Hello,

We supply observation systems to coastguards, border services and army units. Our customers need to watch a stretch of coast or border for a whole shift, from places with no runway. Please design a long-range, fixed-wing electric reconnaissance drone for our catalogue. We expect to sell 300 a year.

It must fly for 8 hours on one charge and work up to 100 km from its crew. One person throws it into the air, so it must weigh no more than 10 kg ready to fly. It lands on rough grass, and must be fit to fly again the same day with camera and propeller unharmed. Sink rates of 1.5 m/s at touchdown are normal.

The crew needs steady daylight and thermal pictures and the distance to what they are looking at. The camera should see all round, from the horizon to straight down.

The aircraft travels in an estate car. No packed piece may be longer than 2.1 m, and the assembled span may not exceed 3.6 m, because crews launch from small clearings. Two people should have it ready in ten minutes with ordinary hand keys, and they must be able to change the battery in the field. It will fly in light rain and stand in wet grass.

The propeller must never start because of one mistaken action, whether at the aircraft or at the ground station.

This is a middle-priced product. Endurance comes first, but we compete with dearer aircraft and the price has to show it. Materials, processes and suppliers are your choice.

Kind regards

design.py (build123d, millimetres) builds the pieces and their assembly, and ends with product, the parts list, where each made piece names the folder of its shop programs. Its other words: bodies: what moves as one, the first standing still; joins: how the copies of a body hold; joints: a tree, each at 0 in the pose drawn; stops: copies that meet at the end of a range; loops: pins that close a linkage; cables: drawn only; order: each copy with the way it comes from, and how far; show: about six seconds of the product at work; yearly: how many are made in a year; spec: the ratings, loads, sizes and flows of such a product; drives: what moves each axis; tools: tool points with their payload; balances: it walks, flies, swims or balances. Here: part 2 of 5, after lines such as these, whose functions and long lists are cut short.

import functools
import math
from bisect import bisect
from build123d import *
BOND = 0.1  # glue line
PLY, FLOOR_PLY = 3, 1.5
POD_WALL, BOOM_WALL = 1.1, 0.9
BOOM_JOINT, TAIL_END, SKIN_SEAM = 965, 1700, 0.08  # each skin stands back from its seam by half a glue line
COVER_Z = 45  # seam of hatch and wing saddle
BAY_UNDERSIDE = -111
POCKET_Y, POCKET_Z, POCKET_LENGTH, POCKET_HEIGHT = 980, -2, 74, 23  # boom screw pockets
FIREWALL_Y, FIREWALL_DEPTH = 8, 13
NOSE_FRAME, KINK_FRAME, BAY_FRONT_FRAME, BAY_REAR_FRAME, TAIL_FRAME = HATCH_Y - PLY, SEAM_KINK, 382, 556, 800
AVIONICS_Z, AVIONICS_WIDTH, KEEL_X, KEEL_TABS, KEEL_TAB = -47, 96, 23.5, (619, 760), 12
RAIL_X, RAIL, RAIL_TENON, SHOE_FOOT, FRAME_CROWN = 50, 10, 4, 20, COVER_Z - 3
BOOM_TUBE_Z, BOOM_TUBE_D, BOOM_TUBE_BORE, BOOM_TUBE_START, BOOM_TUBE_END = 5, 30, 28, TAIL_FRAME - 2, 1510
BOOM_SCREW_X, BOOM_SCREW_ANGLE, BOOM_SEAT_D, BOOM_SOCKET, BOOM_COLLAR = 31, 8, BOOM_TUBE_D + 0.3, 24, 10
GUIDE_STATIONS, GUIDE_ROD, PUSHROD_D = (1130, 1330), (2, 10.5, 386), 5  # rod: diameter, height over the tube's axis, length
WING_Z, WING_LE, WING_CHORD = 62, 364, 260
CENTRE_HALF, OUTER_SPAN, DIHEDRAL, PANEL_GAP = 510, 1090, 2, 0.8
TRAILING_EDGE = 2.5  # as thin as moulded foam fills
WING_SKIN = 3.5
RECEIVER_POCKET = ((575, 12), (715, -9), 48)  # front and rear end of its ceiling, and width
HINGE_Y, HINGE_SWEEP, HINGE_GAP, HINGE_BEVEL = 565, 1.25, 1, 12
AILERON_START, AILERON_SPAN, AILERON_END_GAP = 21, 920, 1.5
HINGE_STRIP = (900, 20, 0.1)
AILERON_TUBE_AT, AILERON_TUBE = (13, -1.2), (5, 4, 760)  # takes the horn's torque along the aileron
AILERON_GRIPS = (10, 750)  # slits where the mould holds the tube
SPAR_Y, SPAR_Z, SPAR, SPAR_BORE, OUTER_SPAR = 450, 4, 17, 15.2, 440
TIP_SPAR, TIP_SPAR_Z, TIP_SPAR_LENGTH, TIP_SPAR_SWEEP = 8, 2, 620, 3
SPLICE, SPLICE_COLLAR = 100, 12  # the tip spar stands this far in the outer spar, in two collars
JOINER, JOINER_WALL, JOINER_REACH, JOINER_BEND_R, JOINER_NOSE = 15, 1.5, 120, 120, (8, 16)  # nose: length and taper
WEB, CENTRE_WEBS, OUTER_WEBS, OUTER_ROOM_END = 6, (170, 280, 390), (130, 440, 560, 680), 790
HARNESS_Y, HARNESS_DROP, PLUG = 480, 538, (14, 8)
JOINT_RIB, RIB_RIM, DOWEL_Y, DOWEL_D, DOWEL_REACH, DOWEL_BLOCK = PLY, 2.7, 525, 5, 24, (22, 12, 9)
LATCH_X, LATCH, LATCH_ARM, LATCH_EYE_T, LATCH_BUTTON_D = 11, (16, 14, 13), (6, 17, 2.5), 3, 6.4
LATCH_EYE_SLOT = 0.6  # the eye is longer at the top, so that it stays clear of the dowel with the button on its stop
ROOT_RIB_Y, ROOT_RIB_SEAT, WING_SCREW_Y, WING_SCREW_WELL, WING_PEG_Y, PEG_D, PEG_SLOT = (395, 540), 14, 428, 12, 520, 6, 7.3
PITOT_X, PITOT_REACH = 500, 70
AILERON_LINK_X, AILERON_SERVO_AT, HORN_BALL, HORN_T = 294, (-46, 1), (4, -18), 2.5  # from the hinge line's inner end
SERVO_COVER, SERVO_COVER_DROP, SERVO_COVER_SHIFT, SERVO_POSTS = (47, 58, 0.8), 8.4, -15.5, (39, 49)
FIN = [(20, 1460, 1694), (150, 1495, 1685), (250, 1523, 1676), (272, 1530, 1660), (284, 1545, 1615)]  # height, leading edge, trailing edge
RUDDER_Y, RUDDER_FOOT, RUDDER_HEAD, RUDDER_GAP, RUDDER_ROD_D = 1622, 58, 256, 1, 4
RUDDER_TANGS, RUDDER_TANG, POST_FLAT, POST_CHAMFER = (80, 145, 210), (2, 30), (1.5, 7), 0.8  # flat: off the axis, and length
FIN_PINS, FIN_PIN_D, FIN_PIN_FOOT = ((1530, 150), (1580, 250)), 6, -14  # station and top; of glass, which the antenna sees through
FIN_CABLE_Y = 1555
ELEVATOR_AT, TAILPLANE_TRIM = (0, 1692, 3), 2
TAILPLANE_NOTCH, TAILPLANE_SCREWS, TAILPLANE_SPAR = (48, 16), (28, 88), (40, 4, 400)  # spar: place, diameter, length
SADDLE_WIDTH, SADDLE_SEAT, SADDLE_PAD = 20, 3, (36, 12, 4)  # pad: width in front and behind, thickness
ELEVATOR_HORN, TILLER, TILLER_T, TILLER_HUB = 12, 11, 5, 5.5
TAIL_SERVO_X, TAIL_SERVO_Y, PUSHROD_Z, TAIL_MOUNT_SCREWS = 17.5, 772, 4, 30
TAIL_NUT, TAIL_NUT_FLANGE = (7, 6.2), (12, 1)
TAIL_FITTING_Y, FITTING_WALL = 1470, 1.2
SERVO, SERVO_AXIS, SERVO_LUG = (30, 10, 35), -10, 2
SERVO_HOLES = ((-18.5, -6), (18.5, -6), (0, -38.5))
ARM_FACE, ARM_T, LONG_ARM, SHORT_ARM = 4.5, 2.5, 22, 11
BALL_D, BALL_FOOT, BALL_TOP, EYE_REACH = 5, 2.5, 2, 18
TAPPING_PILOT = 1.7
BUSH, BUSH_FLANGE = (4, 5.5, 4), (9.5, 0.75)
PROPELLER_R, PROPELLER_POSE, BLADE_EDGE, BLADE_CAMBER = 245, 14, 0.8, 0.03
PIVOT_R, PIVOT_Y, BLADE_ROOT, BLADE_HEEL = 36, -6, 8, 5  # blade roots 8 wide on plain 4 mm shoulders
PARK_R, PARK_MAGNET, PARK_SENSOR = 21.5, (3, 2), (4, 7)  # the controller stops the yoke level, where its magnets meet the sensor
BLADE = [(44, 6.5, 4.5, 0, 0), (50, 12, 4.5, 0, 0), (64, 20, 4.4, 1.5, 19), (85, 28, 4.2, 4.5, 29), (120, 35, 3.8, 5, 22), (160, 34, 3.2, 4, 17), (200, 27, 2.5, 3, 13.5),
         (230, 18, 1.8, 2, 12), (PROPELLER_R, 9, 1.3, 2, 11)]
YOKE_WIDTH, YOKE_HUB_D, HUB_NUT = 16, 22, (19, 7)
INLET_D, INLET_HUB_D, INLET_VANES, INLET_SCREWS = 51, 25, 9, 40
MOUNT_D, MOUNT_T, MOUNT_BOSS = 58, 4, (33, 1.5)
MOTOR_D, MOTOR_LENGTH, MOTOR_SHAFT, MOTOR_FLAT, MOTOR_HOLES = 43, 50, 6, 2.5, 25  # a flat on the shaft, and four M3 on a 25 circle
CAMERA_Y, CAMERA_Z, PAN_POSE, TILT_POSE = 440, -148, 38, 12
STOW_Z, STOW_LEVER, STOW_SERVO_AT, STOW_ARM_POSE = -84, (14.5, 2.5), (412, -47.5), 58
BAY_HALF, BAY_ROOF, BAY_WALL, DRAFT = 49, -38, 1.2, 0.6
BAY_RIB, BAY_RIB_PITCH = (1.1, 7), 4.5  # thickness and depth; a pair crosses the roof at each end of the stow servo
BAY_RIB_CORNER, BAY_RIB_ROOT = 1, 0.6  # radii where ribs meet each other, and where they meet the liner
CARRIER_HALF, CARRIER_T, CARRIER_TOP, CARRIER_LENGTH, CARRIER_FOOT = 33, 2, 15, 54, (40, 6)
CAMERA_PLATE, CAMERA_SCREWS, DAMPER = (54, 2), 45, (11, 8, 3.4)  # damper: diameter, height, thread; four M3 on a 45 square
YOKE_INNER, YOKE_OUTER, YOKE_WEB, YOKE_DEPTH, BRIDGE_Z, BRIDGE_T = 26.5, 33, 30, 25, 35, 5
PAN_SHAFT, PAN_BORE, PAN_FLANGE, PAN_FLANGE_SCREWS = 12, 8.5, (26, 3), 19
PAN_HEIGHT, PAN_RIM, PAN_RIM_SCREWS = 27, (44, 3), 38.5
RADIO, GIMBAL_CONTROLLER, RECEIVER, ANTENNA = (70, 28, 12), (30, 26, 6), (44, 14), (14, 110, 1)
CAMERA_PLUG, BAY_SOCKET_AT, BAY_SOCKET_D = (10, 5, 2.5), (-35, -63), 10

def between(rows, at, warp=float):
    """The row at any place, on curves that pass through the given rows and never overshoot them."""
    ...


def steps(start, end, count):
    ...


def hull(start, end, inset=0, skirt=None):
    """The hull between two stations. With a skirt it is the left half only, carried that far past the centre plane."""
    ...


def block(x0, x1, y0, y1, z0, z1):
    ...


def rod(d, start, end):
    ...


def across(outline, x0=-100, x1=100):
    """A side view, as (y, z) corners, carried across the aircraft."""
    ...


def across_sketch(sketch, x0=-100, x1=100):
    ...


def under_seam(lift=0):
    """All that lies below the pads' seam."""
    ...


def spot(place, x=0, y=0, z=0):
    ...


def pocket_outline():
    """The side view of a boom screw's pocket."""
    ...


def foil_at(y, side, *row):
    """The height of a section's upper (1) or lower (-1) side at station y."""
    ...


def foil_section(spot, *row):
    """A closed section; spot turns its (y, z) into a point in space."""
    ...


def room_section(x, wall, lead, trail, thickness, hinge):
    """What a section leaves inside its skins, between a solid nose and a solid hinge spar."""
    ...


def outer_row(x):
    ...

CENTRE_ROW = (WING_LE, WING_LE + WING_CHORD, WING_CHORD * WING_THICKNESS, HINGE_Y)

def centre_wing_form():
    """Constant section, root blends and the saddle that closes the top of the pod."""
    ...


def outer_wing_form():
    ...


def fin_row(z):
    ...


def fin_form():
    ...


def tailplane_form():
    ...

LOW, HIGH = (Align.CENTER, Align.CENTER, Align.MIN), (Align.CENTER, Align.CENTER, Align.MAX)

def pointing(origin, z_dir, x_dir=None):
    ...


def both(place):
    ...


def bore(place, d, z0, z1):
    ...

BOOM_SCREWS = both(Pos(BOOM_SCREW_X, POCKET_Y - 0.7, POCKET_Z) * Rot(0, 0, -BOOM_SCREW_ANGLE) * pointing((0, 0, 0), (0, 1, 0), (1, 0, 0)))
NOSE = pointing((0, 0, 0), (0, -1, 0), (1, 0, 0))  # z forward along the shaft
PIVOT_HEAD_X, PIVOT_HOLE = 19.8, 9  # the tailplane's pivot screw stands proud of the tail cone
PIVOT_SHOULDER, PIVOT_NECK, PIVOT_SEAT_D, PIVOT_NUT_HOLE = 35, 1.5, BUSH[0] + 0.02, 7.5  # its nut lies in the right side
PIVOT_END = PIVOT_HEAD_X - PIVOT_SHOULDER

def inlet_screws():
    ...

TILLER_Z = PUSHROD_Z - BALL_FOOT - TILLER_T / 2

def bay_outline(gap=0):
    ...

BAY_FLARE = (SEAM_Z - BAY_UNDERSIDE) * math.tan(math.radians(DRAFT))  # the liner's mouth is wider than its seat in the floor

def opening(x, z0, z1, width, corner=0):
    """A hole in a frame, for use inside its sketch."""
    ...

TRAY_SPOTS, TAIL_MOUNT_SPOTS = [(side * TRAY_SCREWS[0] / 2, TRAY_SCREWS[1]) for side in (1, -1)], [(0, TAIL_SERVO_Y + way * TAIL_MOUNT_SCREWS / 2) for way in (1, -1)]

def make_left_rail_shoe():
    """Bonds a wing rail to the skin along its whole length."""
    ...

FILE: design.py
def make_right_rail_shoe():
    return mirror(make_left_rail_shoe(), Plane.YZ)


# ---------------------------------------------------------------- nose, boom and tail fittings

def make_firewall():
    end = FIREWALL_Y + FIREWALL_DEPTH
    with BuildPart() as firewall:
        add(hull(FIREWALL_Y, end, POD_WALL + BOND))
        add(hull(FIREWALL_Y + PLY, end + 2, POD_WALL + 2), mode=Mode.SUBTRACT)
        add(under_seam(), mode=Mode.SUBTRACT)
        with BuildSketch(Plane(NOSE)):
            Circle(INLET_D / 2 - 1.5)
            for x, z in inlet_screws():
                with Locations((1.1 * x, 1.1 * z)):
                    Circle(6, mode=Mode.SUBTRACT)
            with Locations(inlet_screws()):
                Circle(1.7)
        extrude(amount=-end, mode=Mode.SUBTRACT)
    return firewall.part


def make_inlet_ring():
    """Guides cooling air round the hub; z = 0 is its seat on the firewall."""
    depth, screw_seat = FIREWALL_Y - 0.5, 5
    with BuildPart() as ring:
        with BuildSketch():
            Circle(INLET_D / 2)
            Circle(INLET_D / 2 - 1.5, mode=Mode.SUBTRACT)
        extrude(amount=depth)
        with BuildSketch():
            with PolarLocations((INLET_D + INLET_HUB_D) / 4 - 0.75, INLET_VANES, 90):
                Rectangle((INLET_D - INLET_HUB_D) / 2, 1.6)
            Circle(INLET_HUB_D / 2)
            Circle(INLET_HUB_D / 2 - 3, mode=Mode.SUBTRACT)
        extrude(amount=depth - 1)
        with Locations(inlet_screws()):
            Cylinder(4.2, screw_seat, align=LOW)
            Cylinder(1.7, depth, align=LOW, mode=Mode.SUBTRACT)
            with Locations((0, 0, screw_seat)):
                Cylinder(3.2, depth, align=LOW, mode=Mode.SUBTRACT)
        with Locations((PARK_R, 0)):
            Cylinder(PARK_SENSOR[0] / 2 + 1.3, PARK_SENSOR[1], align=LOW)
            Cylinder(PARK_SENSOR[0] / 2 + BOND, depth, align=LOW, mode=Mode.SUBTRACT)
    return ring.part


MOUNT_VENTS, MOUNT_VENT = (30, 150, 270), (21.5, 7, 70)  # directions; radius, width and arc


def mount_vents():
    with BuildSketch() as vents:
        for middle in MOUNT_VENTS:
            with BuildLine(mode=Mode.PRIVATE) as line:
                CenterArc((0, 0), MOUNT_VENT[0], middle - MOUNT_VENT[2] / 2, MOUNT_VENT[2])
            SlotArc(line.edge(), MOUNT_VENT[1])
    return vents.sketch


def make_motor_mount():
    """z = 0 is its seat on the firewall; the motor sits on the boss behind."""
    with BuildPart() as mount:
        Cylinder(MOUNT_D / 2, MOUNT_T, align=HIGH)
        Cylinder(MOUNT_BOSS[0] / 2, MOUNT_T + MOUNT_BOSS[1], align=HIGH)
        with BuildSketch():
            add(mount_vents())
            Circle(7.5)
            with PolarLocations(MOTOR_HOLES / 2, 4, 45):
                Circle(1.7)
            with Locations(inlet_screws()):
                Circle(1.5)
        extrude(amount=-10, mode=Mode.SUBTRACT)
    return mount.part


def along_boom(d, start, end):
    return rod(d, (0, start, BOOM_TUBE_Z), (0, end, BOOM_TUBE_Z))


BOOM_SCREW_LENGTH, AIR_WAY, AIR_WAY_Z = 25, 18, -32  # cooling air goes on through the boom and leaves at the tail cone


def boom_lead_in(end, flare, length):
    return Solid.make_cone(BOOM_SEAT_D / 2 + flare, BOOM_SEAT_D / 2, length, Plane((0, end, BOOM_TUBE_Z), z_dir=(0, -1, 0)))


def make_boom_socket():
    """Closes the pod. Its sleeve and the tail frame take the tube's bending; the two screws only hold the boom in and upright."""
    front = BOOM_JOINT - BOOM_SOCKET
    with BuildPart() as socket:
        add(hull(front, BOOM_JOINT, POD_WALL + BOND))
        with BuildPart(mode=Mode.SUBTRACT):
            add(hull(front - 2, BOOM_JOINT - 2.5, POD_WALL + BOND + FITTING_WALL))
            add([along_boom(BOOM_SEAT_D + 3, front, BOOM_JOINT), block(-0.7, 0.7, front, BOOM_JOINT, BOOM_TUBE_Z, 60), block(-60, 60, front, BOOM_JOINT, BOOM_TUBE_Z - 0.7, BOOM_TUBE_Z + 0.7),
                 *(bore(screw, 10, -BOOM_SCREW_LENGTH, 0) for screw in BOOM_SCREWS)], mode=Mode.SUBTRACT)
        add([along_boom(BOOM_SEAT_D, front - 1, BOOM_JOINT + 1), boom_lead_in(BOOM_JOINT, 1, 2), rod(AIR_WAY, (0, BOOM_JOINT - 10, AIR_WAY_Z), (0, BOOM_JOINT + 1, AIR_WAY_Z))], mode=Mode.SUBTRACT)
        for screw in BOOM_SCREWS:
            add([bore(screw, 4.5, -30, 0), bore(screw, 5, -30, 6 - BOOM_SCREW_LENGTH)], mode=Mode.SUBTRACT)
    return socket.part


def make_boom_collar():
    """A funnel behind the tail frame that leads the boom tube in."""
    front = TAIL_FRAME + PLY
    with BuildPart() as collar:
        add([along_boom(BOOM_SEAT_D + 8, front, front + BOOM_COLLAR), along_boom(BOOM_SEAT_D + 16, front, front + FITTING_WALL)])
        add([along_boom(BOOM_SEAT_D, front, front + BOOM_COLLAR), boom_lead_in(front + BOOM_COLLAR, 3, 6)], mode=Mode.SUBTRACT)
    return collar.part


def pocket_room(grow):
    """A boom screw's pocket, whose floor runs out along the screw."""
    room = across_sketch(offset(pocket_outline(), grow, mode=Mode.PRIVATE) if grow else pocket_outline(), 15, 60)
    return room & block(-4.7 - grow, 40, -30, 30, -10, 100).moved(BOOM_SCREWS[0] * Rot(0, -1.5 * grow, 0))


def make_boom_root():
    former = POCKET_Y + POCKET_LENGTH + 2
    with BuildPart() as root:
        add(hull(BOOM_JOINT, former + 2, BOOM_WALL + BOND))
        with BuildPart(mode=Mode.SUBTRACT):
            add(block(-50, 50, BOOM_JOINT + 2.5, former, -60, 50))
            add(along_boom(BOOM_TUBE_D + 3, BOOM_JOINT, former + 5), mode=Mode.SUBTRACT)
            add([pocket_room(1.5), pocket_room(1.5).mirror(Plane.YZ), *(bore(screw, 11, -20, 0) for screw in BOOM_SCREWS), block(-0.7, 0.7, BOOM_JOINT, former + 5, -60, 50)], mode=Mode.SUBTRACT)
        add(along_boom(BOOM_TUBE_D + 2 * BOND, BOOM_JOINT - 2, former + 5), mode=Mode.SUBTRACT)
        add([pocket_room(0), pocket_room(0).mirror(Plane.YZ), rod(AIR_WAY, (0, BOOM_JOINT - 2, AIR_WAY_Z), (0, former + 5, AIR_WAY_Z + 8))], mode=Mode.SUBTRACT)
        for screw in BOOM_SCREWS:
            add([bore(screw, 4.5, -20, 1), bore(screw, 8.4, 0, 3)], mode=Mode.SUBTRACT)
    return root.part


def make_pushrod_guide():
    with BuildPart() as guide:
        with BuildSketch():
            Circle(BOOM_TUBE_BORE / 2 - BOND)
            with Locations((8.5, PUSHROD_Z - BOOM_TUBE_Z)):
                SlotOverall(PUSHROD_D + 2.6, PUSHROD_D + 1.2, mode=Mode.SUBTRACT)
            with Locations((-6.8, 4.2)):
                SlotOverall(PUSHROD_D + 4.2, PUSHROD_D + 1.6, rotation=90, mode=Mode.SUBTRACT)
            with Locations((0, GUIDE_ROD[1])):  # a rod spaces the guides, and clocks them in the tail fitting
                Circle(GUIDE_ROD[0] / 2 + BOND, mode=Mode.SUBTRACT)
            with Locations((0, -7)):
                Circle(4, mode=Mode.SUBTRACT)  # cooling air and the fin's antenna cable
        extrude(amount=PLY)
    return guide.part


def make_tail_fitting():
    """Joins boom tube, fin pins, rudder post and tailplane pivot inside the tail cone."""
    pivot, cheek = Pos(ELEVATOR_AT) * Rot(0, 90, 0), SADDLE_WIDTH / 2 + BUSH_FLANGE[1] + 0.2
    tiller, room, rod_seat = Pos(0, RUDDER_Y, TILLER_Z), TILLER_T / 2 + 0.3, BOOM_TUBE_Z + GUIDE_ROD[1]
    # Half a cup holds the tiller on the axis while the rudder post goes in
    cradle = (bore(tiller, 2 * TILLER_HUB + 3, -room - 1.5, room) - bore(tiller, 2 * TILLER_HUB + 0.5, -room, room)) & block(-20, 0, RUDDER_Y - 20, RUDDER_Y + 20, -20, 20)
    with BuildPart() as fitting:
        add(hull(TAIL_FITTING_Y, TAIL_END, BOOM_WALL + BOND))
        with BuildPart(mode=Mode.SUBTRACT):
            add(hull(TAIL_FITTING_Y + 2, TAIL_END + 2, BOOM_WALL + BOND + FITTING_WALL))
            add([along_boom(BOOM_TUBE_D + 3, TAIL_FITTING_Y, BOOM_TUBE_END + 2), block(-40, 40, BOOM_TUBE_END, BOOM_TUBE_END + 2, -40, 40)], mode=Mode.SUBTRACT)
            for y, _ in FIN_PINS:
                add([rod(FIN_PIN_D + 4, (0, y, 19), (0, y, 40)), rod(FIN_PIN_D + 4, (0, y, -30), (0, y, -7))], mode=Mode.SUBTRACT)
            add([bore(tiller, RUDDER_ROD_D + 2.6, room, 40), bore(tiller, RUDDER_ROD_D + 5, -30, -room), bore(pivot, 10, cheek, 30), bore(pivot, 10, -30, -cheek)], mode=Mode.SUBTRACT)
            add(cradle, mode=Mode.SUBTRACT)
        with BuildSketch(Plane.YZ.offset(17.2), Plane.YZ.offset(-37.2)):
            for start, end in ((TAIL_FITTING_Y + 8, BOOM_TUBE_END - 6), (BOOM_TUBE_END + 10, 1588), (1598, 1680)):
                with Locations(((start + end) / 2, BOOM_TUBE_Z)):
                    RectangleRounded(end - start, 24, 9)
        extrude(amount=20, mode=Mode.SUBTRACT)
        with BuildSketch(Plane.XZ.offset(-BOOM_TUBE_END - 3)):  # cooling air
            with Locations([(x, BOOM_TUBE_Z) for x in (-20, 20)]):
                SlotOverall(16, 5, rotation=90)
        extrude(amount=BOOM_TUBE_END - TAIL_FITTING_Y + 4, mode=Mode.SUBTRACT)
        add([along_boom(BOOM_TUBE_D + 2 * BOND, TAIL_FITTING_Y - 1, BOOM_TUBE_END), along_boom(BOOM_TUBE_BORE, TAIL_FITTING_Y, BOOM_TUBE_END + 3)], mode=Mode.SUBTRACT)
        add(block(-3, 3, BOOM_TUBE_END, BOOM_TUBE_END + 5, rod_seat - 2.5, BOOM_TUBE_Z + BOOM_TUBE_D / 2 + 1))
        add([rod(GUIDE_ROD[0] + 2 * BOND, (0, BOOM_TUBE_END, rod_seat), (0, BOOM_TUBE_END + 4, rod_seat)), rod(3, spot(tiller), spot(tiller, -10))], mode=Mode.SUBTRACT)
        add([rod(FIN_PIN_D + 2 * BOND, (0, y, FIN_PIN_FOOT), (0, y, 40)) for y, _ in FIN_PINS], mode=Mode.SUBTRACT)
        add([rod(RUDDER_ROD_D + 0.25, (0, RUDDER_Y, -11), (0, RUDDER_Y, 40)), rod(5, (0, FIN_CABLE_Y, 15), (0, FIN_CABLE_Y, 40))], mode=Mode.SUBTRACT)
        add([rod(5, (TILLER, RUDDER_Y, 15), (TILLER, RUDDER_Y, 40)), bore(pivot * Pos(-ELEVATOR_HORN, 0, 0), 5.5, -30, -8)], mode=Mode.SUBTRACT)  # for the ball screws' key
        add([bore(pivot, PIVOT_SEAT_D, PIVOT_END, 30), bore(pivot, 3.3, -30, 0), bore(pivot, PIVOT_HOLE, PIVOT_HEAD_X - 0.2, 30)], mode=Mode.SUBTRACT)
        with BuildSketch(Plane(pivot).offset(PIVOT_END - PIVOT_NECK)):
            RegularPolygon(2.75 + BOND, 6, major_radius=False)
        extrude(amount=-10, mode=Mode.SUBTRACT)
    return fitting.part


def servo_bosses(mount, height):
    """Three bosses under a servo's lugs, and their pilot holes."""
    spots = [mount * Pos(x, SERVO_LUG / 2, z) * Rot(-90, 0, 0) for x, z in SERVO_HOLES]
    return [bore(s, 5.6, 0, height) for s in spots], [bore(s, TAPPING_PILOT, 0, 5.6) for s in spots]


TAIL_SERVO_Z = PUSHROD_Z - BALL_FOOT - ARM_FACE
RUDDER_MOUNT = pointing((TAIL_SERVO_X, TAIL_SERVO_Y, TAIL_SERVO_Z), (0, 0, 1), (0, 1, 0))
ELEVATOR_MOUNT = pointing((-TAIL_SERVO_X, TAIL_SERVO_Y, TAIL_SERVO_Z), (0, 0, 1), (0, -1, 0))


def make_tail_servo_mount():
    """An open box between the two servos."""
    half, length, wall, high = TAIL_SERVO_X - SERVO[1] / 2 - 0.3, 43, 1.5, TAIL_SERVO_Z - 3 - AVIONICS_Z
    with BuildPart() as mount:
        with Locations((0, TAIL_SERVO_Y, AVIONICS_Z)):
            Box(2 * half, length, high, align=LOW)
            with Locations((0, 0, PLY)):
                Box(2 * (half - wall), length - 2 * wall, high, align=LOW, mode=Mode.SUBTRACT)
        with BuildSketch(Plane.YZ):
            with Locations((TAIL_SERVO_Y, AVIONICS_Z + high / 2 + 2)):
                Circle(10)
        extrude(amount=half, both=True, mode=Mode.SUBTRACT)
        add([rod(3.4, (x, y, AVIONICS_Z), (x, y, AVIONICS_Z + PLY)) for x, y in TAIL_MOUNT_SPOTS], mode=Mode.SUBTRACT)
        for place in (RUDDER_MOUNT, ELEVATOR_MOUNT):
            bosses, pilots = servo_bosses(place, 6.8)
            add(bosses)
            add(pilots, mode=Mode.SUBTRACT)
    return mount.part


# ---------------------------------------------------------------- wing

SEAT_Z = COVER_Z - WING_Z  # the wing's seat on its rails
HINGE = Pos(AILERON_START, HINGE_Y, 0) * Rot(0, 0, -HINGE_SWEEP)
AILERON_MOUNT = HINGE * pointing((AILERON_LINK_X - BALL_FOOT - ARM_FACE, *AILERON_SERVO_AT), (1, 0, 0), (0, 1, 0))
SPLICE_MIDDLE, COLLAR_REACH = OUTER_SPAR - SPLICE / 2, (SPLICE - SPLICE_COLLAR) / 2
TIP_SPAR_PLACE = Pos(SPLICE_MIDDLE, SPAR_Y, TIP_SPAR_Z) * Rot(0, 0, TIP_SPAR_SWEEP) * Pos(-SPLICE / 2, 0, 0)
HORN_X = AILERON_LINK_X - BALL_FOOT - HORN_T
HORN_FOOT = ((6, -1.5), (32, -4))
FRAME_TOP = SERVO[1] / 2 + 1.5
PITOT_Y = outer_row(PITOT_X)[0]
PITOT_BODY = (16, 24, 8)
PITOT_BODY_Y = PITOT_Y + 36


def square_bar(size, x0, x1, y=SPAR_Y, z=SPAR_Z):
    return block(x0, x1, y - size / 2, y + size / 2, z - size / 2, z + size / 2)


def rib_outline(x, inset):
    return Face(room_section(x, inset, *CENTRE_ROW))


def rib_pocket(x):
    return Solid.extrude(rib_outline(x, RIB_RIM - BOND), (JOINT_RIB + 1, 0, 0))


def harness_way(x0, x1, y=HARNESS_Y, width=PLUG[0] + 2 * BOND, top=PLUG[1] + BOND):
    return block(x0, x1, y - width / 2, y + width / 2, -BOND, top)


def root_rib_outline(gap=0):
    front, rear = ROOT_RIB_Y[0] - 6 * gap, ROOT_RIB_Y[1] + gap
    spar_top, seat = SPAR_Z + SPAR / 2 + 3.5 + gap, ROOT_RIB_SEAT + gap
    return [(front, SEAT_Z - 20 * gap), (rear, SEAT_Z - 20 * gap), (rear, 6 + gap), (SPAR_Y + 12, spar_top), (SPAR_Y - 12, spar_top), (SPAR_Y - 12, seat), (WING_SCREW_Y - 10, seat), (front, 8 + gap)]


def latch_room(gap=0):
    """Where the dowel's latch sits, measured from the panel joint."""
    return block(-JOINT_RIB - LATCH[0] - gap, -JOINT_RIB + 10 * gap, DOWEL_Y - LATCH[1] / 2 - LATCH_ARM[1] - gap, DOWEL_Y + LATCH[1] / 2 + gap, -5 - gap, LATCH[2] - 5 + gap)


def dowel_room(gap=0):
    """Where the dowel's block sits, behind an outer panel's joint rib."""
    return block(JOINT_RIB - 10 * gap, JOINT_RIB + DOWEL_BLOCK[0] + gap, DOWEL_Y - DOWEL_BLOCK[1] / 2 - gap, DOWEL_Y + DOWEL_BLOCK[1] / 2 + gap, -DOWEL_BLOCK[2] / 2 - gap, DOWEL_BLOCK[2] / 2 + gap)


@functools.cache
def centre_wing():
    """The hollow panel, before it is parted into its two shells."""
    inner_end = CENTRE_HALF - JOINT_RIB - LATCH[0] - WEB
    with BuildPart() as rooms:
        extrude(Face(room_section(0, WING_SKIN, *CENTRE_ROW)), inner_end, both=True)
        add(block(-CENTRE_HALF, CENTRE_HALF, SPAR_Y - SPAR / 2 - 4, SPAR_Y + SPAR / 2 + 4, -30, 30), mode=Mode.SUBTRACT)
        for x, width in [(RAIL_X + 5, RAIL + 32), *((x, WEB) for x in CENTRE_WEBS)]:
            add([block(side * x - width / 2, side * x + width / 2, 300, 700, -30, 30) for side in (1, -1)], mode=Mode.SUBTRACT)
    left = [rib_pocket(CENTRE_HALF - JOINT_RIB), latch_room(BOND).moved(Pos(CENTRE_HALF, 0, 0)), across(root_rib_outline(BOND), RAIL_X - RAIL / 2 - BOND, RAIL_X + RAIL / 2 + BOND),
            rod(LATCH_BUTTON_D + 1, (CENTRE_HALF - LATCH_X, DOWEL_Y, 1), (CENTRE_HALF - LATCH_X, DOWEL_Y, 30)), rod(DOWEL_D + 1, (inner_end + 1, DOWEL_Y, 0), (CENTRE_HALF - 6, DOWEL_Y, 0)),
            rod(WING_SCREW_WELL, (RAIL_X, WING_SCREW_Y, ROOT_RIB_SEAT - 1), (RAIL_X, WING_SCREW_Y, 40))]
    with BuildPart() as wing:
        add(centre_wing_form())
        add(rooms.part, mode=Mode.SUBTRACT)
        add([square_bar(SPAR + 2 * BOND, -CENTRE_HALF - 1, CENTRE_HALF + 1), harness_way(-CENTRE_HALF - 1, CENTRE_HALF + 1)], mode=Mode.SUBTRACT)
        for cut in left:
            add([cut, cut.mirror(Plane.YZ)], mode=Mode.SUBTRACT)
        front, rear, width = RECEIVER_POCKET
        add([rod(16, (0, HARNESS_DROP, -30), (0, HARNESS_DROP, -1)), across([(front[0], -30), front, rear, (rear[0], -30)], -width / 2, width / 2)], mode=Mode.SUBTRACT)
    return wing.part


def centre_top():
    return block(-CENTRE_HALF - 5, CENTRE_HALF + 5, 300, HINGE_Y, 0, 50)


def make_centre_upper_shell():
    with BuildPart() as shell:
        add(centre_wing())
        add(centre_top(), mode=Mode.INTERSECT)
    return shell.part


def make_centre_lower_shell():
    with BuildPart() as shell:
        add(centre_wing())
        add(centre_top(), mode=Mode.SUBTRACT)
    return shell.part


def servo_cover_outline(gap=0):
    with BuildSketch() as outline:
        RectangleRounded(SERVO_COVER[0] + 2 * gap, SERVO_COVER[1] + 2 * gap, 6 + gap)
    return outline.sketch


def cover_plane(drop):
    """A plane of the servo bay, in the servo mount's coordinates; its z points out of the wing."""
    return Plane.XZ.offset(drop).shift_origin((0, -drop, SERVO_COVER_SHIFT))


def servo_bay():
    return Solid.extrude((cover_plane(-FRAME_TOP - BOND) * servo_cover_outline(0.15)).face(), (0, -30, 0)).moved(AILERON_MOUNT)


@functools.cache
def outer_wing():
    island = (AILERON_LINK_X - 42, AILERON_LINK_X + 40)
    with BuildPart() as rooms:
        add(Solid.make_loft([room_section(x, WING_SKIN, *outer_row(x)) for x in steps(DOWEL_REACH + 5, OUTER_ROOM_END, 6)]))
        add(block(0, OUTER_SPAR + 3, SPAR_Y - SPAR / 2 - 4, SPAR_Y + SPAR / 2 + 4, -30, 30), mode=Mode.SUBTRACT)
        add(block(SPLICE, TIP_SPAR_LENGTH, -TIP_SPAR / 2 - 4, TIP_SPAR / 2 + 4, -30, 30).moved(TIP_SPAR_PLACE), mode=Mode.SUBTRACT)
        add([block(x - WEB / 2, x + WEB / 2, 300, 700, -30, 30) for x in OUTER_WEBS], mode=Mode.SUBTRACT)
        add(block(*island, SPAR_Y, 700, -30, 30), mode=Mode.SUBTRACT)
    with BuildPart() as wing:
        add(outer_wing_form())
        add(block(-AILERON_END_GAP, AILERON_SPAN + AILERON_END_GAP, -HINGE_GAP, 120, -30, 30).moved(HINGE), mode=Mode.SUBTRACT)
        add(rooms.part, mode=Mode.SUBTRACT)
        add([square_bar(SPAR + 2 * BOND, -1, OUTER_SPAR + BOND), square_bar(TIP_SPAR + 2 * BOND, SPLICE / 2, TIP_SPAR_LENGTH + BOND, 0, 0).moved(TIP_SPAR_PLACE), servo_bay()], mode=Mode.SUBTRACT)
        add([rib_pocket(-1), harness_way(-1, island[0] - 5), harness_way(island[0] - 5, island[0] + 20, HINGE_Y - 48, 8, 6)], mode=Mode.SUBTRACT)
        add([dowel_room(BOND), hinge_strip_room()], mode=Mode.SUBTRACT)
    return wing.part


def hinge_strip_room():
    start = (AILERON_SPAN - HINGE_STRIP[0]) / 2
    return block(start, start + HINGE_STRIP[0], -HINGE_STRIP[1] / 2, HINGE_STRIP[1] / 2, -HINGE_STRIP[2], 0).moved(HINGE)


AILERON_TUBE_PLACE = HINGE * pointing((0, *AILERON_TUBE_AT), (1, 0, 0), (0, 1, 0))


def aileron_tube_room():
    return bore(AILERON_TUBE_PLACE, AILERON_TUBE[0], 0, AILERON_TUBE[2])


def outer_top():
    return block(-40, OUTER_SPAN, -300, -HINGE_GAP / 2, 0, 50).moved(HINGE)


def pitot_rooms():
    """Probe, sensor and lead of the airspeed unit, in the left panel only."""
    return [rod(4 + 2 * BOND, (PITOT_X, PITOT_Y - 5, 0), (PITOT_X, PITOT_BODY_Y, 0)), harness_way(200, OUTER_SPAR - SPLICE, HARNESS_Y + 2, 5, 5),
            harness_way(OUTER_SPAR - 10, OUTER_SPAR + 10, HARNESS_Y + 14, 5, 5), block(PITOT_X - 4, PITOT_X + 4, PITOT_BODY_Y, HARNESS_Y + 12, -BOND, 11.5)]


def outer_shell(mode, pitot):
    with BuildPart() as shell:
        add(outer_wing())
        add(outer_top(), mode=mode)
        if pitot:
            add(pitot_rooms()[:1] if mode == Mode.SUBTRACT else pitot_rooms(), mode=Mode.SUBTRACT)
    return shell.part


def make_left_upper_shell():
    return outer_shell(Mode.INTERSECT, True)


def make_left_lower_shell():
    return outer_shell(Mode.SUBTRACT, True)


def make_right_upper_shell():
    return mirror(outer_shell(Mode.INTERSECT, False), Plane.YZ)


def make_right_lower_shell():
    return mirror(outer_shell(Mode.SUBTRACT, False), Plane.YZ)


@functools.cache
def make_left_aileron():
    back = HINGE_GAP + 25 * math.tan(math.radians(HINGE_BEVEL))
    with BuildPart() as aileron:
        add(outer_wing_form())
        add(across([(HINGE_GAP, 0.6), (back, 25), (120, 25), (120, -25), (back, -25), (HINGE_GAP, -0.9)], 0, AILERON_SPAN).moved(HINGE), mode=Mode.INTERSECT)
        add([hinge_strip_room(), aileron_tube_room(), *(block(-2, 2, -20, 20, x - 1, x + 1).moved(AILERON_TUBE_PLACE) for x in AILERON_GRIPS)], mode=Mode.SUBTRACT)
        (y0, z0), (y1, z1) = HORN_FOOT
        add(across([(y0 - BOND, z0), (y1 + BOND, z1), (y1 + BOND, -20), (y0 - BOND, -20)], HORN_X - BOND, HORN_X + HORN_T + BOND).moved(HINGE), mode=Mode.SUBTRACT)
    return aileron.part


def make_right_aileron():
    return mirror(make_left_aileron(), Plane.YZ)


def make_hinge_strip():
    with BuildPart() as strip:
        Box(*HINGE_STRIP, align=HIGH)
    return strip.part


def make_aileron_horn():
    (y0, z0), (y1, z1) = HORN_FOOT
    y, z = HORN_BALL
    with BuildPart() as horn:
        with BuildSketch():
            Polygon((y0, z0), (y0, -8), (y - 5, z - 5), (y + 4, z - 4), (y1, -9), (y1, z1), align=None)
            fillet(vertices().sort_by(Axis.Y)[:2], 3)
            with Locations(HORN_BALL):
                Circle(1, mode=Mode.SUBTRACT)
            with Locations(AILERON_TUBE_AT):
                Circle(AILERON_TUBE[0] / 2 + BOND, mode=Mode.SUBTRACT)
        extrude(amount=HORN_T / 2, both=True)
    return horn.part


def make_joint_rib():
    with BuildPart() as rib:
        extrude(rib_outline(0, RIB_RIM), JOINT_RIB / 2, both=True)
        with BuildSketch(Plane.YZ):
            with Locations((SPAR_Y, SPAR_Z)):
                Rectangle(SPAR + 2 * BOND, SPAR + 2 * BOND)
            with Locations((HARNESS_Y, PLUG[1] / 2)):
                Rectangle(PLUG[0] + 2 * BOND, PLUG[1] + 2 * BOND)
            with Locations((DOWEL_Y, 0)):
                Circle(DOWEL_D / 2 + 0.2)
            with Locations((SPAR_Y - 34, 3)):
                SlotOverall(34, 12)
        extrude(amount=JOINT_RIB, both=True, mode=Mode.SUBTRACT)
    return rib.part


ROOT_RIB_WALL = 2.2
ROOT_RIB_HOLES = ((WING_SCREW_Y, 6, ROOT_RIB_SEAT + 2), (WING_PEG_Y, PEG_D + BOND, SEAT_Z + 12))  # station, diameter, top


def make_root_rib():
    """An I-section that takes the spar's load to the wing screw and the peg."""
    with BuildPart() as rib:
        with BuildSketch(Plane.YZ):
            Polygon(*root_rib_outline(), align=None)
            add([opening(SPAR_Y, SPAR_Z - SPAR / 2 - BOND, SPAR_Z + SPAR / 2 + BOND, SPAR + 2 * BOND), opening(HARNESS_Y, -BOND, PLUG[1] + 2.5, PLUG[0] + 2 * BOND)], mode=Mode.SUBTRACT)
        extrude(amount=RAIL / 2, taper=DRAFT)
        with BuildSketch(Plane.YZ.offset(RAIL / 2)):
            Polygon(*root_rib_outline(), align=None)
            offset(amount=-ROOT_RIB_WALL)
            add([opening(SPAR_Y, SPAR_Z - SPAR / 2 - ROOT_RIB_WALL, 30, SPAR + 2 * ROOT_RIB_WALL), opening(HARNESS_Y, -ROOT_RIB_WALL, 30, PLUG[0] + 2 * ROOT_RIB_WALL)], mode=Mode.SUBTRACT)
            add([opening(y, SEAT_Z, top + ROOT_RIB_WALL, d + 3.6) for y, d, top in ROOT_RIB_HOLES], mode=Mode.SUBTRACT)
        extrude(amount=(ROOT_RIB_WALL - RAIL) / 2, taper=DRAFT, mode=Mode.SUBTRACT)
        mirror(about=Plane.YZ)
        add([rod(d, (0, y, SEAT_Z), (0, y, top)) for y, d, top in ROOT_RIB_HOLES], mode=Mode.SUBTRACT)
    return rib.part


def make_wing_joiner():
    """Square tube with the dihedral bent into its middle."""
    straight = JOINER_REACH - JOINER_BEND_R * math.tan(math.radians(DIHEDRAL / 2))
    with BuildPart() as joiner:
        with BuildLine(Plane.XZ) as path:
            inner = Line((-JOINER_REACH, 0), (straight - JOINER_REACH, 0))
            bend = JernArc(inner @ 1, inner % 1, JOINER_BEND_R, DIHEDRAL)
            Line(bend @ 1, bend @ 1 + (bend % 1) * straight)
        with BuildSketch(Plane.YZ.offset(-JOINER_REACH)):
            RectangleRounded(JOINER, JOINER, JOINER_WALL)
            Rectangle(JOINER - 2 * JOINER_WALL, JOINER - 2 * JOINER_WALL, mode=Mode.SUBTRACT)
        sweep(path=path.line)
    return joiner.part

def make_joiner_nose():
    """Leads the joiner into the centre spar; z = 0 is the joiner's end."""
    with BuildPart() as nose:
        with BuildSketch():
            RectangleRounded(JOINER - 2 * BOND, JOINER - 2 * BOND, 3)
        extrude(amount=JOINER_NOSE[0], taper=JOINER_NOSE[1])
        Box(JOINER - 2 * (JOINER_WALL + BOND), JOINER - 2 * (JOINER_WALL + BOND), JOINER_NOSE[0], align=HIGH)
        chamfer(nose.edges().group_by(Axis.Z)[0], 0.5)
        Hole(3.5)
    return nose.part


def make_spar_collar():
    """Holds the tip spar in the outer spar's bore; the second of a pair is turned round."""
    sweep_ = math.tan(math.radians(TIP_SPAR_SWEEP))
    with BuildPart() as collar:
        with BuildSketch(Plane.YZ):
            RectangleRounded(SPAR_BORE - 2 * BOND, SPAR_BORE - 2 * BOND, 1)
            with Locations((COLLAR_REACH * sweep_, TIP_SPAR_Z - SPAR_Z)):
                Rectangle(TIP_SPAR + SPLICE_COLLAR * sweep_ + BOND, TIP_SPAR + 2 * BOND, mode=Mode.SUBTRACT)
        extrude(amount=SPLICE_COLLAR / 2, both=True)
    return collar.part


DOWEL_GROOVE, DOWEL_TIP = (3.6, LATCH_EYE_T + 0.4), (2.6, 5)


def make_wing_dowel():
    """z = 0 at the panel joint; its cone pushes the latch aside, which then springs into the groove."""
    with BuildPart() as dowel:
        Cylinder(DOWEL_D / 2, 2 * DOWEL_REACH)
        chamfer(dowel.edges().group_by(Axis.Z)[0], 0.6)
        chamfer(dowel.edges().group_by(Axis.Z)[-1], (DOWEL_D - DOWEL_TIP[0]) / 2, DOWEL_TIP[1], reference=dowel.faces().sort_by(Axis.Z)[-1])
        with BuildSketch(Plane.XY.offset(LATCH_X)):
            Circle(DOWEL_D)
            Circle(DOWEL_GROOVE[0] / 2, mode=Mode.SUBTRACT)
        extrude(amount=DOWEL_GROOVE[1] / 2, both=True, mode=Mode.SUBTRACT)
    return dowel.part


def make_dowel_block():
    with BuildPart() as holder:
        add(dowel_room().moved(Pos(0, -DOWEL_Y, 0)))
        add(bore(Rot(0, 90 + DIHEDRAL, 0), DOWEL_D + 2 * BOND, 0, DOWEL_REACH - PANEL_GAP + BOND), mode=Mode.SUBTRACT)
    return holder.part


def make_dowel_latch():
    """An eye on a sprung arm catches the dowel's groove. Its button lies flush with the wing when caught, and is pressed to let go."""
    width, reach, thick = LATCH_ARM
    eye, lift, top = DOWEL_D / 2 + 0.2, (DOWEL_D - DOWEL_GROOVE[0]) / 2 + 0.15, LATCH[2] - 5
    with BuildPart() as latch:
        add(latch_room().moved(Pos(LATCH_X, -DOWEL_Y, 0)))
        add([rod(DOWEL_D + 2 * BOND, (-20, 0, 0), (20, 0, 0)), block(-LATCH_EYE_T / 2 - 0.5, LATCH_EYE_T / 2 + 0.5, -reach - 2, eye + 2.2, -10, 20),
             block(-width / 2 - 0.5, width / 2 + 0.5, -reach - 2, -eye - 2.2, -10, 20)], mode=Mode.SUBTRACT)
        with BuildSketch(Plane.YZ):
            with Locations((0, lift + LATCH_EYE_SLOT / 2)):
                SlotCenterToCenter(LATCH_EYE_SLOT, 2 * (eye + 1.6), rotation=90)
            add([opening(-reach / 2 - 2, lift, lift + thick, reach), opening(0, lift, top + 2, 5)])
            with Locations((0, lift + LATCH_EYE_SLOT / 2)):
                SlotCenterToCenter(LATCH_EYE_SLOT, 2 * eye, rotation=90, mode=Mode.SUBTRACT)
        extrude(amount=LATCH_EYE_T / 2, both=True)
        with BuildSketch(Plane.XY.offset(lift)):
            add(opening(0, -reach - 2, -eye - 2.8, width))
        extrude(amount=thick)
        add(rod(LATCH_BUTTON_D, (0, 0, top + 1.2), (0, 0, foil_at(DOWEL_Y, 1, *CENTRE_ROW))))
    return latch.part


def make_servo_frame():
    """Bonded under the upper skin; it carries the servo and the posts of its cover."""
    bosses, pilots = servo_bosses(Location(), FRAME_TOP - 2)
    with BuildPart() as carrier:
        with BuildSketch(cover_plane(-FRAME_TOP)):
            add(servo_cover_outline())
            RectangleRounded(26, 30, 5, mode=Mode.SUBTRACT)
        extrude(amount=FITTING_WALL)
        with BuildSketch(cover_plane(-FRAME_TOP)):
            with GridLocations(*SERVO_POSTS, 2, 2):
                Circle(2.6)
        extrude(amount=FRAME_TOP + SERVO_COVER_DROP)
        with BuildSketch(cover_plane(SERVO_COVER_DROP)):
            with GridLocations(*SERVO_POSTS, 2, 2):
                Circle(TAPPING_PILOT / 2)
        extrude(amount=-7, mode=Mode.SUBTRACT)
        add(bosses)
        add(pilots, mode=Mode.SUBTRACT)
    return carrier.part


def make_servo_cover():
    with BuildPart() as cover:
        with BuildSketch():
            add(servo_cover_outline())
            with GridLocations(*SERVO_POSTS, 2, 2):
                Circle(1.2, mode=Mode.SUBTRACT)
            with Locations((SERVO_AXIS, ARM_FACE - ARM_T / 2 - SERVO_COVER_SHIFT)):
                SlotOverall(19, ARM_T + 1.5, mode=Mode.SUBTRACT)
        extrude(amount=SERVO_COVER[2] / 2, both=True)
    return cover.part


# ---------------------------------------------------------------- tail

TAILPLANE_PLACE = Pos(ELEVATOR_AT) * Rot(-TAILPLANE_TRIM, 0, 0)
ANTENNA_Z = 125
RUDDER_POST = (-10, RUDDER_HEAD + RUDDER_GAP + 5)


def rudder_radius(z):
    return foil_at(RUDDER_Y, 1, *fin_row(z))


def fin_door(gap=0):
    """The part of the fin's right side that is moulded apart, over pins, antenna and rudder post"""
    front = [(fin_row(z)[0] + 16 - gap, z) for z in (FIN[0][0] - 10, RUDDER_POST[1] + 4 + gap)]
    return across([*front, *((RUDDER_Y + 8 + gap, z) for _, z in front[::-1])], -30, 0)


@functools.cache
def whole_fin():
    foot, head = RUDDER_FOOT - RUDDER_GAP, RUDDER_HEAD + RUDDER_GAP
    with BuildPart() as fin:
        add(fin_form())
        add(hull(FIN[0][1] - 10, TAIL_END, -BOND), mode=Mode.SUBTRACT)
        add(across([*((RUDDER_Y - rudder_radius(z) - 0.7, z) for z in (foot, head)), (TAIL_END, head), (TAIL_END, foot)]), mode=Mode.SUBTRACT)
        add([rod(FIN_PIN_D + 2 * BOND, (0, y, 0), (0, y, top + 1)) for y, top in FIN_PINS], mode=Mode.SUBTRACT)
        add([rod(BUSH[1] + 2 * BOND, (0, RUDDER_Y, 0), (0, RUDDER_Y, RUDDER_POST[1] + 1)), rod(5, (0, FIN_CABLE_Y, 0), (0, FIN_CABLE_Y, ANTENNA_Z - 40))], mode=Mode.SUBTRACT)
        with Locations((0, FIN_CABLE_Y, ANTENNA_Z)):
            Box(ANTENNA[2] + 2 * BOND, ANTENNA[0] + 1, ANTENNA[1] + 1, mode=Mode.SUBTRACT)
    return fin.part


def make_fin():
    with BuildPart() as fin:
        add(whole_fin())
        add(fin_door(BOND), mode=Mode.SUBTRACT)
    return fin.part


def make_fin_side():
    with BuildPart() as side:
        add(whole_fin())
        add(fin_door(), mode=Mode.INTERSECT)
    return side.part


def rudder_section(z):
    r, trail, edge = rudder_radius(z), fin_row(z)[1], TRAILING_EDGE / 2
    corners = [(r, RUDDER_Y, z), (edge, trail, z), (-edge, trail, z), (-r, RUDDER_Y, z)]
    return Wire([Edge.make_three_point_arc(corners[3], (0, RUDDER_Y - r, z), corners[0]), *(Edge.make_line(a, b) for a, b in zip(corners, corners[1:]))])


def tang_place(z):
    """A cross pin through the rudder post, from the rudder's nose aft."""
    return pointing((0, RUDDER_Y - rudder_radius(z) + 1, z), (0, 1, 0))


def rudder_frame():
    """Post and pins, as they lie in the rudder's mould."""
    return rod(RUDDER_ROD_D, *((0, RUDDER_Y, z) for z in RUDDER_POST)) + [bore(tang_place(z), RUDDER_TANG[0], 0, RUDDER_TANG[1]) for z in RUDDER_TANGS]


def make_rudder_post():
    with BuildPart() as post:
        add(rod(RUDDER_ROD_D, *((0, 0, z) for z in RUDDER_POST)))
        chamfer(post.edges().group_by(Axis.Z)[0], POST_CHAMFER)
        with Locations((-POST_FLAT[0], 0, TILLER_Z)):  # for the tiller's set screw
            Box(2, RUDDER_ROD_D, POST_FLAT[1], align=(Align.MAX, Align.CENTER, Align.CENTER), mode=Mode.SUBTRACT)
        add([rod(RUDDER_TANG[0] + 0.05, (0, -5, z), (0, 5, z)) for z in RUDDER_TANGS], mode=Mode.SUBTRACT)
    return post.part


def make_rudder():
    with BuildPart() as rudder:
        add(Solid.make_loft([rudder_section(RUDDER_FOOT), rudder_section(RUDDER_HEAD)], ruled=True))
        add(rudder_frame(), mode=Mode.SUBTRACT)
        for z in RUDDER_TANGS:  # the mould locates each pin's end on a flat
            add(block(-10, 10, RUDDER_Y - 20, spot(tang_place(z)).Y, z - RUDDER_TANG[0], z + RUDDER_TANG[0]), mode=Mode.SUBTRACT)
    return rudder.part


def make_tiller():
    with BuildPart() as tiller:
        with BuildSketch():
            Circle(TILLER_HUB)
            with Locations((TILLER, 0)):
                Circle(3)
            Polygon((3.5, -3.6), (TILLER + 0.2, -2.9), (TILLER + 0.2, 2.9), (3.5, 3.6), align=None)
            Circle(RUDDER_ROD_D / 2 + 0.025, mode=Mode.SUBTRACT)
            with Locations((TILLER, 0)):
                Circle(1, mode=Mode.SUBTRACT)
        extrude(amount=TILLER_T / 2, both=True)
        add(rod(2.5, (0, 0, 0), (-10, 0, 0)), mode=Mode.SUBTRACT)
    return tiller.part


def tailplane_spar():
    y, d, length = TAILPLANE_SPAR
    return rod(d, (-length / 2, y, 0), (length / 2, y, 0))


def saddle_pad(gap=0):
    """The plan of the pad that the tailplane is screwed to."""
    wide, narrow, past_spar = SADDLE_PAD[0] / 2 + gap, SADDLE_PAD[1] / 2 + gap, TAILPLANE_SPAR[0] + 6 + gap
    side = [(SADDLE_WIDTH / 2 + 2 * gap, TAILPLANE_NOTCH[1] - 4), (wide, TAILPLANE_SCREWS[0] - 6 - gap), (wide, past_spar), (narrow, past_spar + 20), (narrow, TAILPLANE_SCREWS[1] + 6.5 + gap)]
    return Face(Wire.make_polygon([(x, y, SADDLE_SEAT) for x, y in side + [(-x, y) for x, y in side[::-1]]]))


def make_tailplane():
    """All-moving; its origin is the pivot."""
    with BuildPart() as tailplane:
        add(tailplane_form())
        add(block(-TAILPLANE_NOTCH[0] / 2, TAILPLANE_NOTCH[0] / 2, -60, TAILPLANE_NOTCH[1], -20, 20), mode=Mode.SUBTRACT)
        add([tailplane_spar(), Solid.extrude(saddle_pad(0.4), (0, 0, 20))], mode=Mode.SUBTRACT)
        with Locations((0, TAILPLANE_SPAR[0], 0)):  # where the mould grips the spar
            Box(8, TAILPLANE_SPAR[1] + 2, 30, mode=Mode.SUBTRACT)
        with Locations([(0, y, SADDLE_SEAT - TAIL_NUT[1] + TAIL_NUT_FLANGE[1]) for y in TAILPLANE_SCREWS]):
            Cylinder(TAIL_NUT[0] / 2 + BOND, 30, mode=Mode.SUBTRACT)
            Cylinder(TAIL_NUT_FLANGE[0] / 2 + 0.2, 10, align=HIGH, mode=Mode.SUBTRACT)
    return tailplane.part


def make_tailplane_nut():
    with BuildPart() as nut:
        Cylinder(TAIL_NUT_FLANGE[0] / 2, TAIL_NUT_FLANGE[1], align=LOW)
        Cylinder(TAIL_NUT[0] / 2, TAIL_NUT[1], align=LOW)
        chamfer(nut.edges().group_by(Axis.Z)[-1], 0.3)
        Hole(2)
    return nut.part


HORN_FACE = TAIL_SERVO_X - SHORT_ARM - BALL_FOOT


def make_tailplane_saddle():
    """Rocks on the pivot in the tail cone, with the elevator horn above it."""
    top = SADDLE_SEAT + SADDLE_PAD[2]
    with BuildPart() as saddle:
        with BuildSketch(Plane.YZ):
            Circle(6)
            Polygon((0, -5), (TAILPLANE_NOTCH[1] - 0.3, -3), (TAILPLANE_NOTCH[1] - 0.3, top), (0, 5.5), align=None)
        extrude(amount=SADDLE_WIDTH / 2, both=True)
        with BuildSketch(Plane.YZ.offset(-HORN_FACE)):
            with Locations((0, ELEVATOR_HORN)):
                Circle(3.6)
            Polygon((-5, 0), (8, 0), (3.2, ELEVATOR_HORN + 1), (-3.4, ELEVATOR_HORN), align=None)
        extrude(amount=6)
        extrude(saddle_pad(), SADDLE_PAD[2], dir=(0, 0, 1))
        add(block(-SADDLE_WIDTH / 2, SADDLE_WIDTH / 2, 8, TAILPLANE_SCREWS[0] - 5, top - 1, top + 2))
        Cylinder(BUSH[1] / 2 + BOND, SADDLE_WIDTH + 2, rotation=(0, 90, 0), mode=Mode.SUBTRACT)
        add([rod(2.2, (-10, 0, ELEVATOR_HORN), (10, 0, ELEVATOR_HORN)), rod(3, (-10, 0, ELEVATOR_HORN), (3 - HORN_FACE, 0, ELEVATOR_HORN))], mode=Mode.SUBTRACT)
        with Locations([(0, y) for y in TAILPLANE_SCREWS]):
            Cylinder(2.25, 30, mode=Mode.SUBTRACT)
    return saddle.part


# ---------------------------------------------------------------- propeller

def blade_spot(r):
    """Turns a section's (along, up) into a point of the blade at radius r: x outward from the pivot, y aft.

    It turns anticlockwise as seen from ahead, which tightens the hub nut.
    """
    ahead, degrees = between(BLADE, r)[2:]
    angle = math.radians(degrees)
    return lambda along, up: Vector(r - PIVOT_R, along * math.sin(angle) - up / math.cos(angle) - ahead, -along * math.cos(angle))


def blade_row(r):
    chord, thickness = between(BLADE, r)[:2]
    return -0.4 * chord, 0.6 * chord, thickness, None, -2 * BLADE_CAMBER * chord, 0, BLADE_EDGE


BLADE_RADII = [44, 47, 50, 54, 59, 66, 75, 85, 100, 120, 140, 160, 180, 200, 215, 228, 238, PROPELLER_R]
LUG_LENGTH, BLADE_HOLE, LUG_POCKET, LUG_WEB = 13, BUSH[0] + 0.1, (7.5, 4), 3.6


def make_blade():
    half = BLADE_HEEL
    with BuildPart() as blade:
        with BuildSketch(Plane.XZ):
            with Locations(((LUG_LENGTH - half) / 2, 0)):
                Rectangle(LUG_LENGTH + half, BLADE_ROOT)
            chamfer(vertices(), 0.8)
        extrude(amount=half, both=True, taper=1)
        with BuildSketch():  # the heel is round behind, so that the blade folds aft, and square ahead, where it stops
            Rectangle(2 * half, 2 * half, align=(Align.MAX, Align.MIN))
            with Locations((0.1, -0.1)):
                Circle(half, mode=Mode.SUBTRACT)
        extrude(amount=BLADE_ROOT, both=True, mode=Mode.SUBTRACT)
        add(Solid.make_loft([foil_section(blade_spot(r), *blade_row(r)) for r in BLADE_RADII]))
        for side in (Plane.XZ, -Plane.XZ):  # the lug is cored out
            with BuildSketch(side.offset(LUG_WEB / 2)):
                with Locations((LUG_LENGTH - 1.5 - LUG_POCKET[0] / 2, 0)):
                    RectangleRounded(*LUG_POCKET, 1)
            extrude(amount=half, taper=-1, mode=Mode.SUBTRACT)
        Hole(BLADE_HOLE / 2)
    return blade.part


YOKE_END, YOKE_SLOT, YOKE_STOP, YOKE_RELIEF = PIVOT_R + 6, BLADE_ROOT + 0.3, PIVOT_R - BLADE_HEEL - 0.2, 1  # the gap at the stop lets a blade cone forward under thrust
YOKE_RELIEFS = (2 * YOKE_STOP + YOKE_RELIEF, YOKE_SLOT - YOKE_RELIEF)


def propeller_yoke_blank():
    with BuildSketch() as outline:
        RectangleRounded(2 * YOKE_END, YOKE_WIDTH, 1)
        Circle(YOKE_HUB_D / 2)
        fillet([v for v in vertices() if abs(v.X) < YOKE_HUB_D], 6)
    return outline.sketch


def make_propeller_yoke():
    with BuildPart() as yoke:
        with BuildSketch():
            add(propeller_yoke_blank())
            with GridLocations(2 * (YOKE_STOP + 10), 0, 2, 1):
                Rectangle(20, YOKE_SLOT, mode=Mode.SUBTRACT)
            with GridLocations(*YOKE_RELIEFS, 2, 2):
                Circle(YOKE_RELIEF, mode=Mode.SUBTRACT)
            with GridLocations(2 * YOKE_STOP, 0, 2, 1):  # clears the gate mark on a blade's heel
                Circle(YOKE_RELIEF, mode=Mode.SUBTRACT)
        extrude(amount=BLADE_ROOT / 2, both=True)
        Hole(MOTOR_SHAFT / 2 + 0.01)
        add([rod(PIVOT_SEAT_D, (x, -20, 0), (x, 20, 0)) for x in (-PIVOT_R, PIVOT_R)], mode=Mode.SUBTRACT)
        with Locations([(x, 0, -BLADE_ROOT / 2) for x in (-PARK_R, PARK_R)]):
            Cylinder((PARK_MAGNET[0] + BOND) / 2, PARK_MAGNET[1] + BOND, align=LOW, mode=Mode.SUBTRACT)
        add(rod(3, (0, 0, 0), (0, YOKE_HUB_D, 0)), mode=Mode.SUBTRACT)  # set screw on the shaft's flat
    return yoke.part


HUB_NUT_ROUND, HUB_NUT_PINS = 2.5, 11


def make_hub_nut():
    with BuildPart() as nut:
        Cylinder(HUB_NUT[0] / 2, HUB_NUT[1], align=LOW)
        fillet(nut.edges().group_by(Axis.Z)[-1], HUB_NUT_ROUND)
        Hole(MOTOR_SHAFT / 2)
        with GridLocations(HUB_NUT_PINS, 0, 2, 1):  # for a pin spanner
            Hole(1)
    return nut.part


# ---------------------------------------------------------------- camera bay and gimbal

STOW_PLACE = Pos(0, CAMERA_Y, STOW_Z)
STOW_MOUNT = pointing((CARRIER_HALF - ARM_FACE, *STOW_SERVO_AT), (1, 0, 0), (0, 1, 0))
STOW_BOSS_X, STOW_SHOULDER = CARRIER_HALF + 0.2 + BUSH_FLANGE[1], 10
YOKE_TOP = BRIDGE_Z + BRIDGE_T
BAY_SOCKET = pointing((BAY_SOCKET_AT[0], BAY_REAR_FRAME - BAY_WALL - 0.3, BAY_SOCKET_AT[1]), (0, -1, 0))
STOW_ARM_TIP = Vector(CARRIER_HALF, STOW_SERVO_AT[0] - SERVO_AXIS + SHORT_ARM * math.cos(math.radians(STOW_ARM_POSE)), STOW_SERVO_AT[1] - SHORT_ARM * math.sin(math.radians(STOW_ARM_POSE)))


STOW_HEAD_HOLE, STOW_PIVOT_HOLE = 7.8, 3.1
# The liner's drilled holes: for the pivots' heads, the ball screws' key and the socket
BAY_HOLES = [*((place, STOW_HEAD_HOLE) for place in both(STOW_PLACE * Pos(BAY_HALF, 0, 0) * Rot(0, 90, 0))),
             *((Pos(BAY_HALF, tip.Y, tip.Z) * Rot(0, 90, 0), 5) for tip in (STOW_ARM_TIP, spot(STOW_PLACE, 0, *STOW_LEVER))),
             (BAY_SOCKET * Pos(0, 0, -BAY_WALL - 0.3) * Rot(180, 0, 0), BAY_SOCKET_D + 0.2)]


def bay_room(wall=0):
    with BuildPart() as room:
        extrude(Pos(0, 0, BAY_UNDERSIDE) * bay_outline(BAY_FLARE - wall), BAY_ROOF - wall - BAY_UNDERSIDE, taper=DRAFT)
        fillet(room.edges().group_by(Axis.Z)[-1], 2 - wall)
    return room.part


def bay_rib(length):
    """Hangs from the middle of the roof's thickness, at z = 0, and runs aft."""
    thick, deep = BAY_RIB
    with BuildPart() as rib:
        with BuildSketch(Plane.XZ):
            Trapezoid(thick, deep + BAY_WALL / 2, 90 - DRAFT, align=(Align.CENTER, Align.MIN), rotation=180)
        extrude(amount=-length)
    return rib.part


def moulded_bay_liner():
    """Ribs under the roof take the stow link's force from the servo's bosses to the walls."""
    lugs, seat = [spot(STOW_MOUNT, x, 0, z) for x, z in SERVO_HOLES], STOW_SERVO_AT[1] + SERVO_LUG / 2
    (front, rear, inner), roof, aside = lugs, BAY_ROOF - BAY_WALL / 2, BAY_RIB_PITCH / 2
    side_wall, front_wall = BAY_HALF - BAY_WALL, BAY_FRONT_FRAME + PLY + BAY_WALL
    ribs = [Pos(side_wall, lug.Y + y, roof) * Rot(0, 0, 90) * bay_rib(2 * side_wall) for lug in (front, rear) for y in (-aside, aside)]
    ties = [Pos(x, front_wall, roof) * bay_rib(end - front_wall) for x, end in ((front.X, front.Y - aside), (inner.X, rear.Y + aside))]
    with BuildPart() as servo_seat:
        with BuildSketch(Plane.XY.offset(roof)):
            with Locations([(lug.X, lug.Y) for lug in lugs]):
                Circle(2.4)
        extrude(amount=seat - roof, taper=DRAFT)
        add(ribs + ties)
        fillet(servo_seat.edges(Select.NEW).filter_by_position(Axis.Z, roof - BAY_RIB[1], roof - BAY_WALL), BAY_RIB_CORNER)
    with BuildPart() as liner:
        add(bay_room())
        add(bay_room(BAY_WALL), mode=Mode.SUBTRACT)
        add(servo_seat.part)
        fillet(liner.edges(Select.NEW), BAY_RIB_ROOT)
        add([rod(TAPPING_PILOT, (lug.X, lug.Y, seat), (lug.X, lug.Y, BAY_ROOF - BAY_WALL)) for lug in lugs], mode=Mode.SUBTRACT)
    return liner.part


def make_bay_liner():
    with BuildPart() as liner:
        add(moulded_bay_liner())
        add([bore(place, d, -3, 3) for place, d in BAY_HOLES], mode=Mode.SUBTRACT)
    return liner.part


def make_stow_boss():
    """Bonded to the liner's wall; z is measured from the middle of the bay."""
    wall = BAY_HALF - BAY_WALL - BOND
    with BuildPart() as boss:
        add(stack((11, STOW_BOSS_X, wall), (22, wall - 1.5, wall), hole=BUSH[0] + 0.5))
        add(stack((BUSH[1] + 2 * BOND, 0, STOW_BOSS_X + BUSH[2])), mode=Mode.SUBTRACT)
        add(stack((STOW_HEAD_HOLE, CARRIER_HALF + STOW_SHOULDER - 0.3, wall)), mode=Mode.SUBTRACT)
    return boss.part


def make_camera_carrier():
    """A bent channel; its origin lies on the stow axis."""
    with BuildPart() as carrier:
        with BuildSketch(Plane.XZ):
            with Locations((0, CARRIER_TOP)):
                RectangleRounded(2 * CARRIER_HALF, 60, 2 * CARRIER_T, align=(Align.CENTER, Align.MAX))
            with Locations((0, CARRIER_TOP - CARRIER_T)):
                RectangleRounded(2 * (CARRIER_HALF - CARRIER_T), 70, CARRIER_T, align=(Align.CENTER, Align.MAX), mode=Mode.SUBTRACT)
        extrude(amount=CARRIER_LENGTH / 2, both=True)
        side = [(CARRIER_LENGTH / 2, CARRIER_TOP + 1), (CARRIER_LENGTH / 2, 1), (CARRIER_FOOT[0] / 2, -CARRIER_FOOT[1])]
        add(across(side + [(-y, z) for y, z in side[::-1]]), mode=Mode.INTERSECT)
        with GridLocations(CAMERA_SCREWS, CAMERA_SCREWS, 2, 2):
            Hole(1.7)
        Hole(7)
        add([rod(STOW_PIVOT_HOLE, (-50, 0, 0), (50, 0, 0)), rod(2, (0, *STOW_LEVER), (50, *STOW_LEVER))], mode=Mode.SUBTRACT)
    return carrier.part


PAN_WIRE_HOLE = (26.4, 4)  # circle and diameter


def make_camera_plate():
    with BuildPart() as plate:
        with BuildSketch():
            RectangleRounded(CAMERA_PLATE[0], CAMERA_PLATE[0], 4.5)
            with GridLocations(CAMERA_SCREWS, CAMERA_SCREWS, 2, 2):
                Circle(1.7, mode=Mode.SUBTRACT)
            with PolarLocations(PAN_RIM_SCREWS / 2, 4):
                Circle(1.1, mode=Mode.SUBTRACT)
            Circle(4.3, mode=Mode.SUBTRACT)
            with GridLocations(CAMERA_PLATE[0] + 4, 0, 2, 1):  # clears the pivots' nuts
                Circle(5, mode=Mode.SUBTRACT)
            with PolarLocations(PAN_WIRE_HOLE[0] / 2, 1, 225):
                Circle(PAN_WIRE_HOLE[1] / 2, mode=Mode.SUBTRACT)
        extrude(amount=CAMERA_PLATE[1])
    return plate.part


# Pan housing and shaft as (radius, height above the yoke)
PAN_FOOT = PAN_FLANGE[1] + 0.6
PAN_HOUSING_OUTSIDE = [(12, PAN_FOOT), (12.5, PAN_FOOT + 0.5), (12.5, 9), (17.5, 14), (17.5, PAN_HEIGHT - PAN_RIM[1]), (PAN_RIM[0] / 2, PAN_HEIGHT - PAN_RIM[1]), (PAN_RIM[0] / 2, PAN_HEIGHT)]
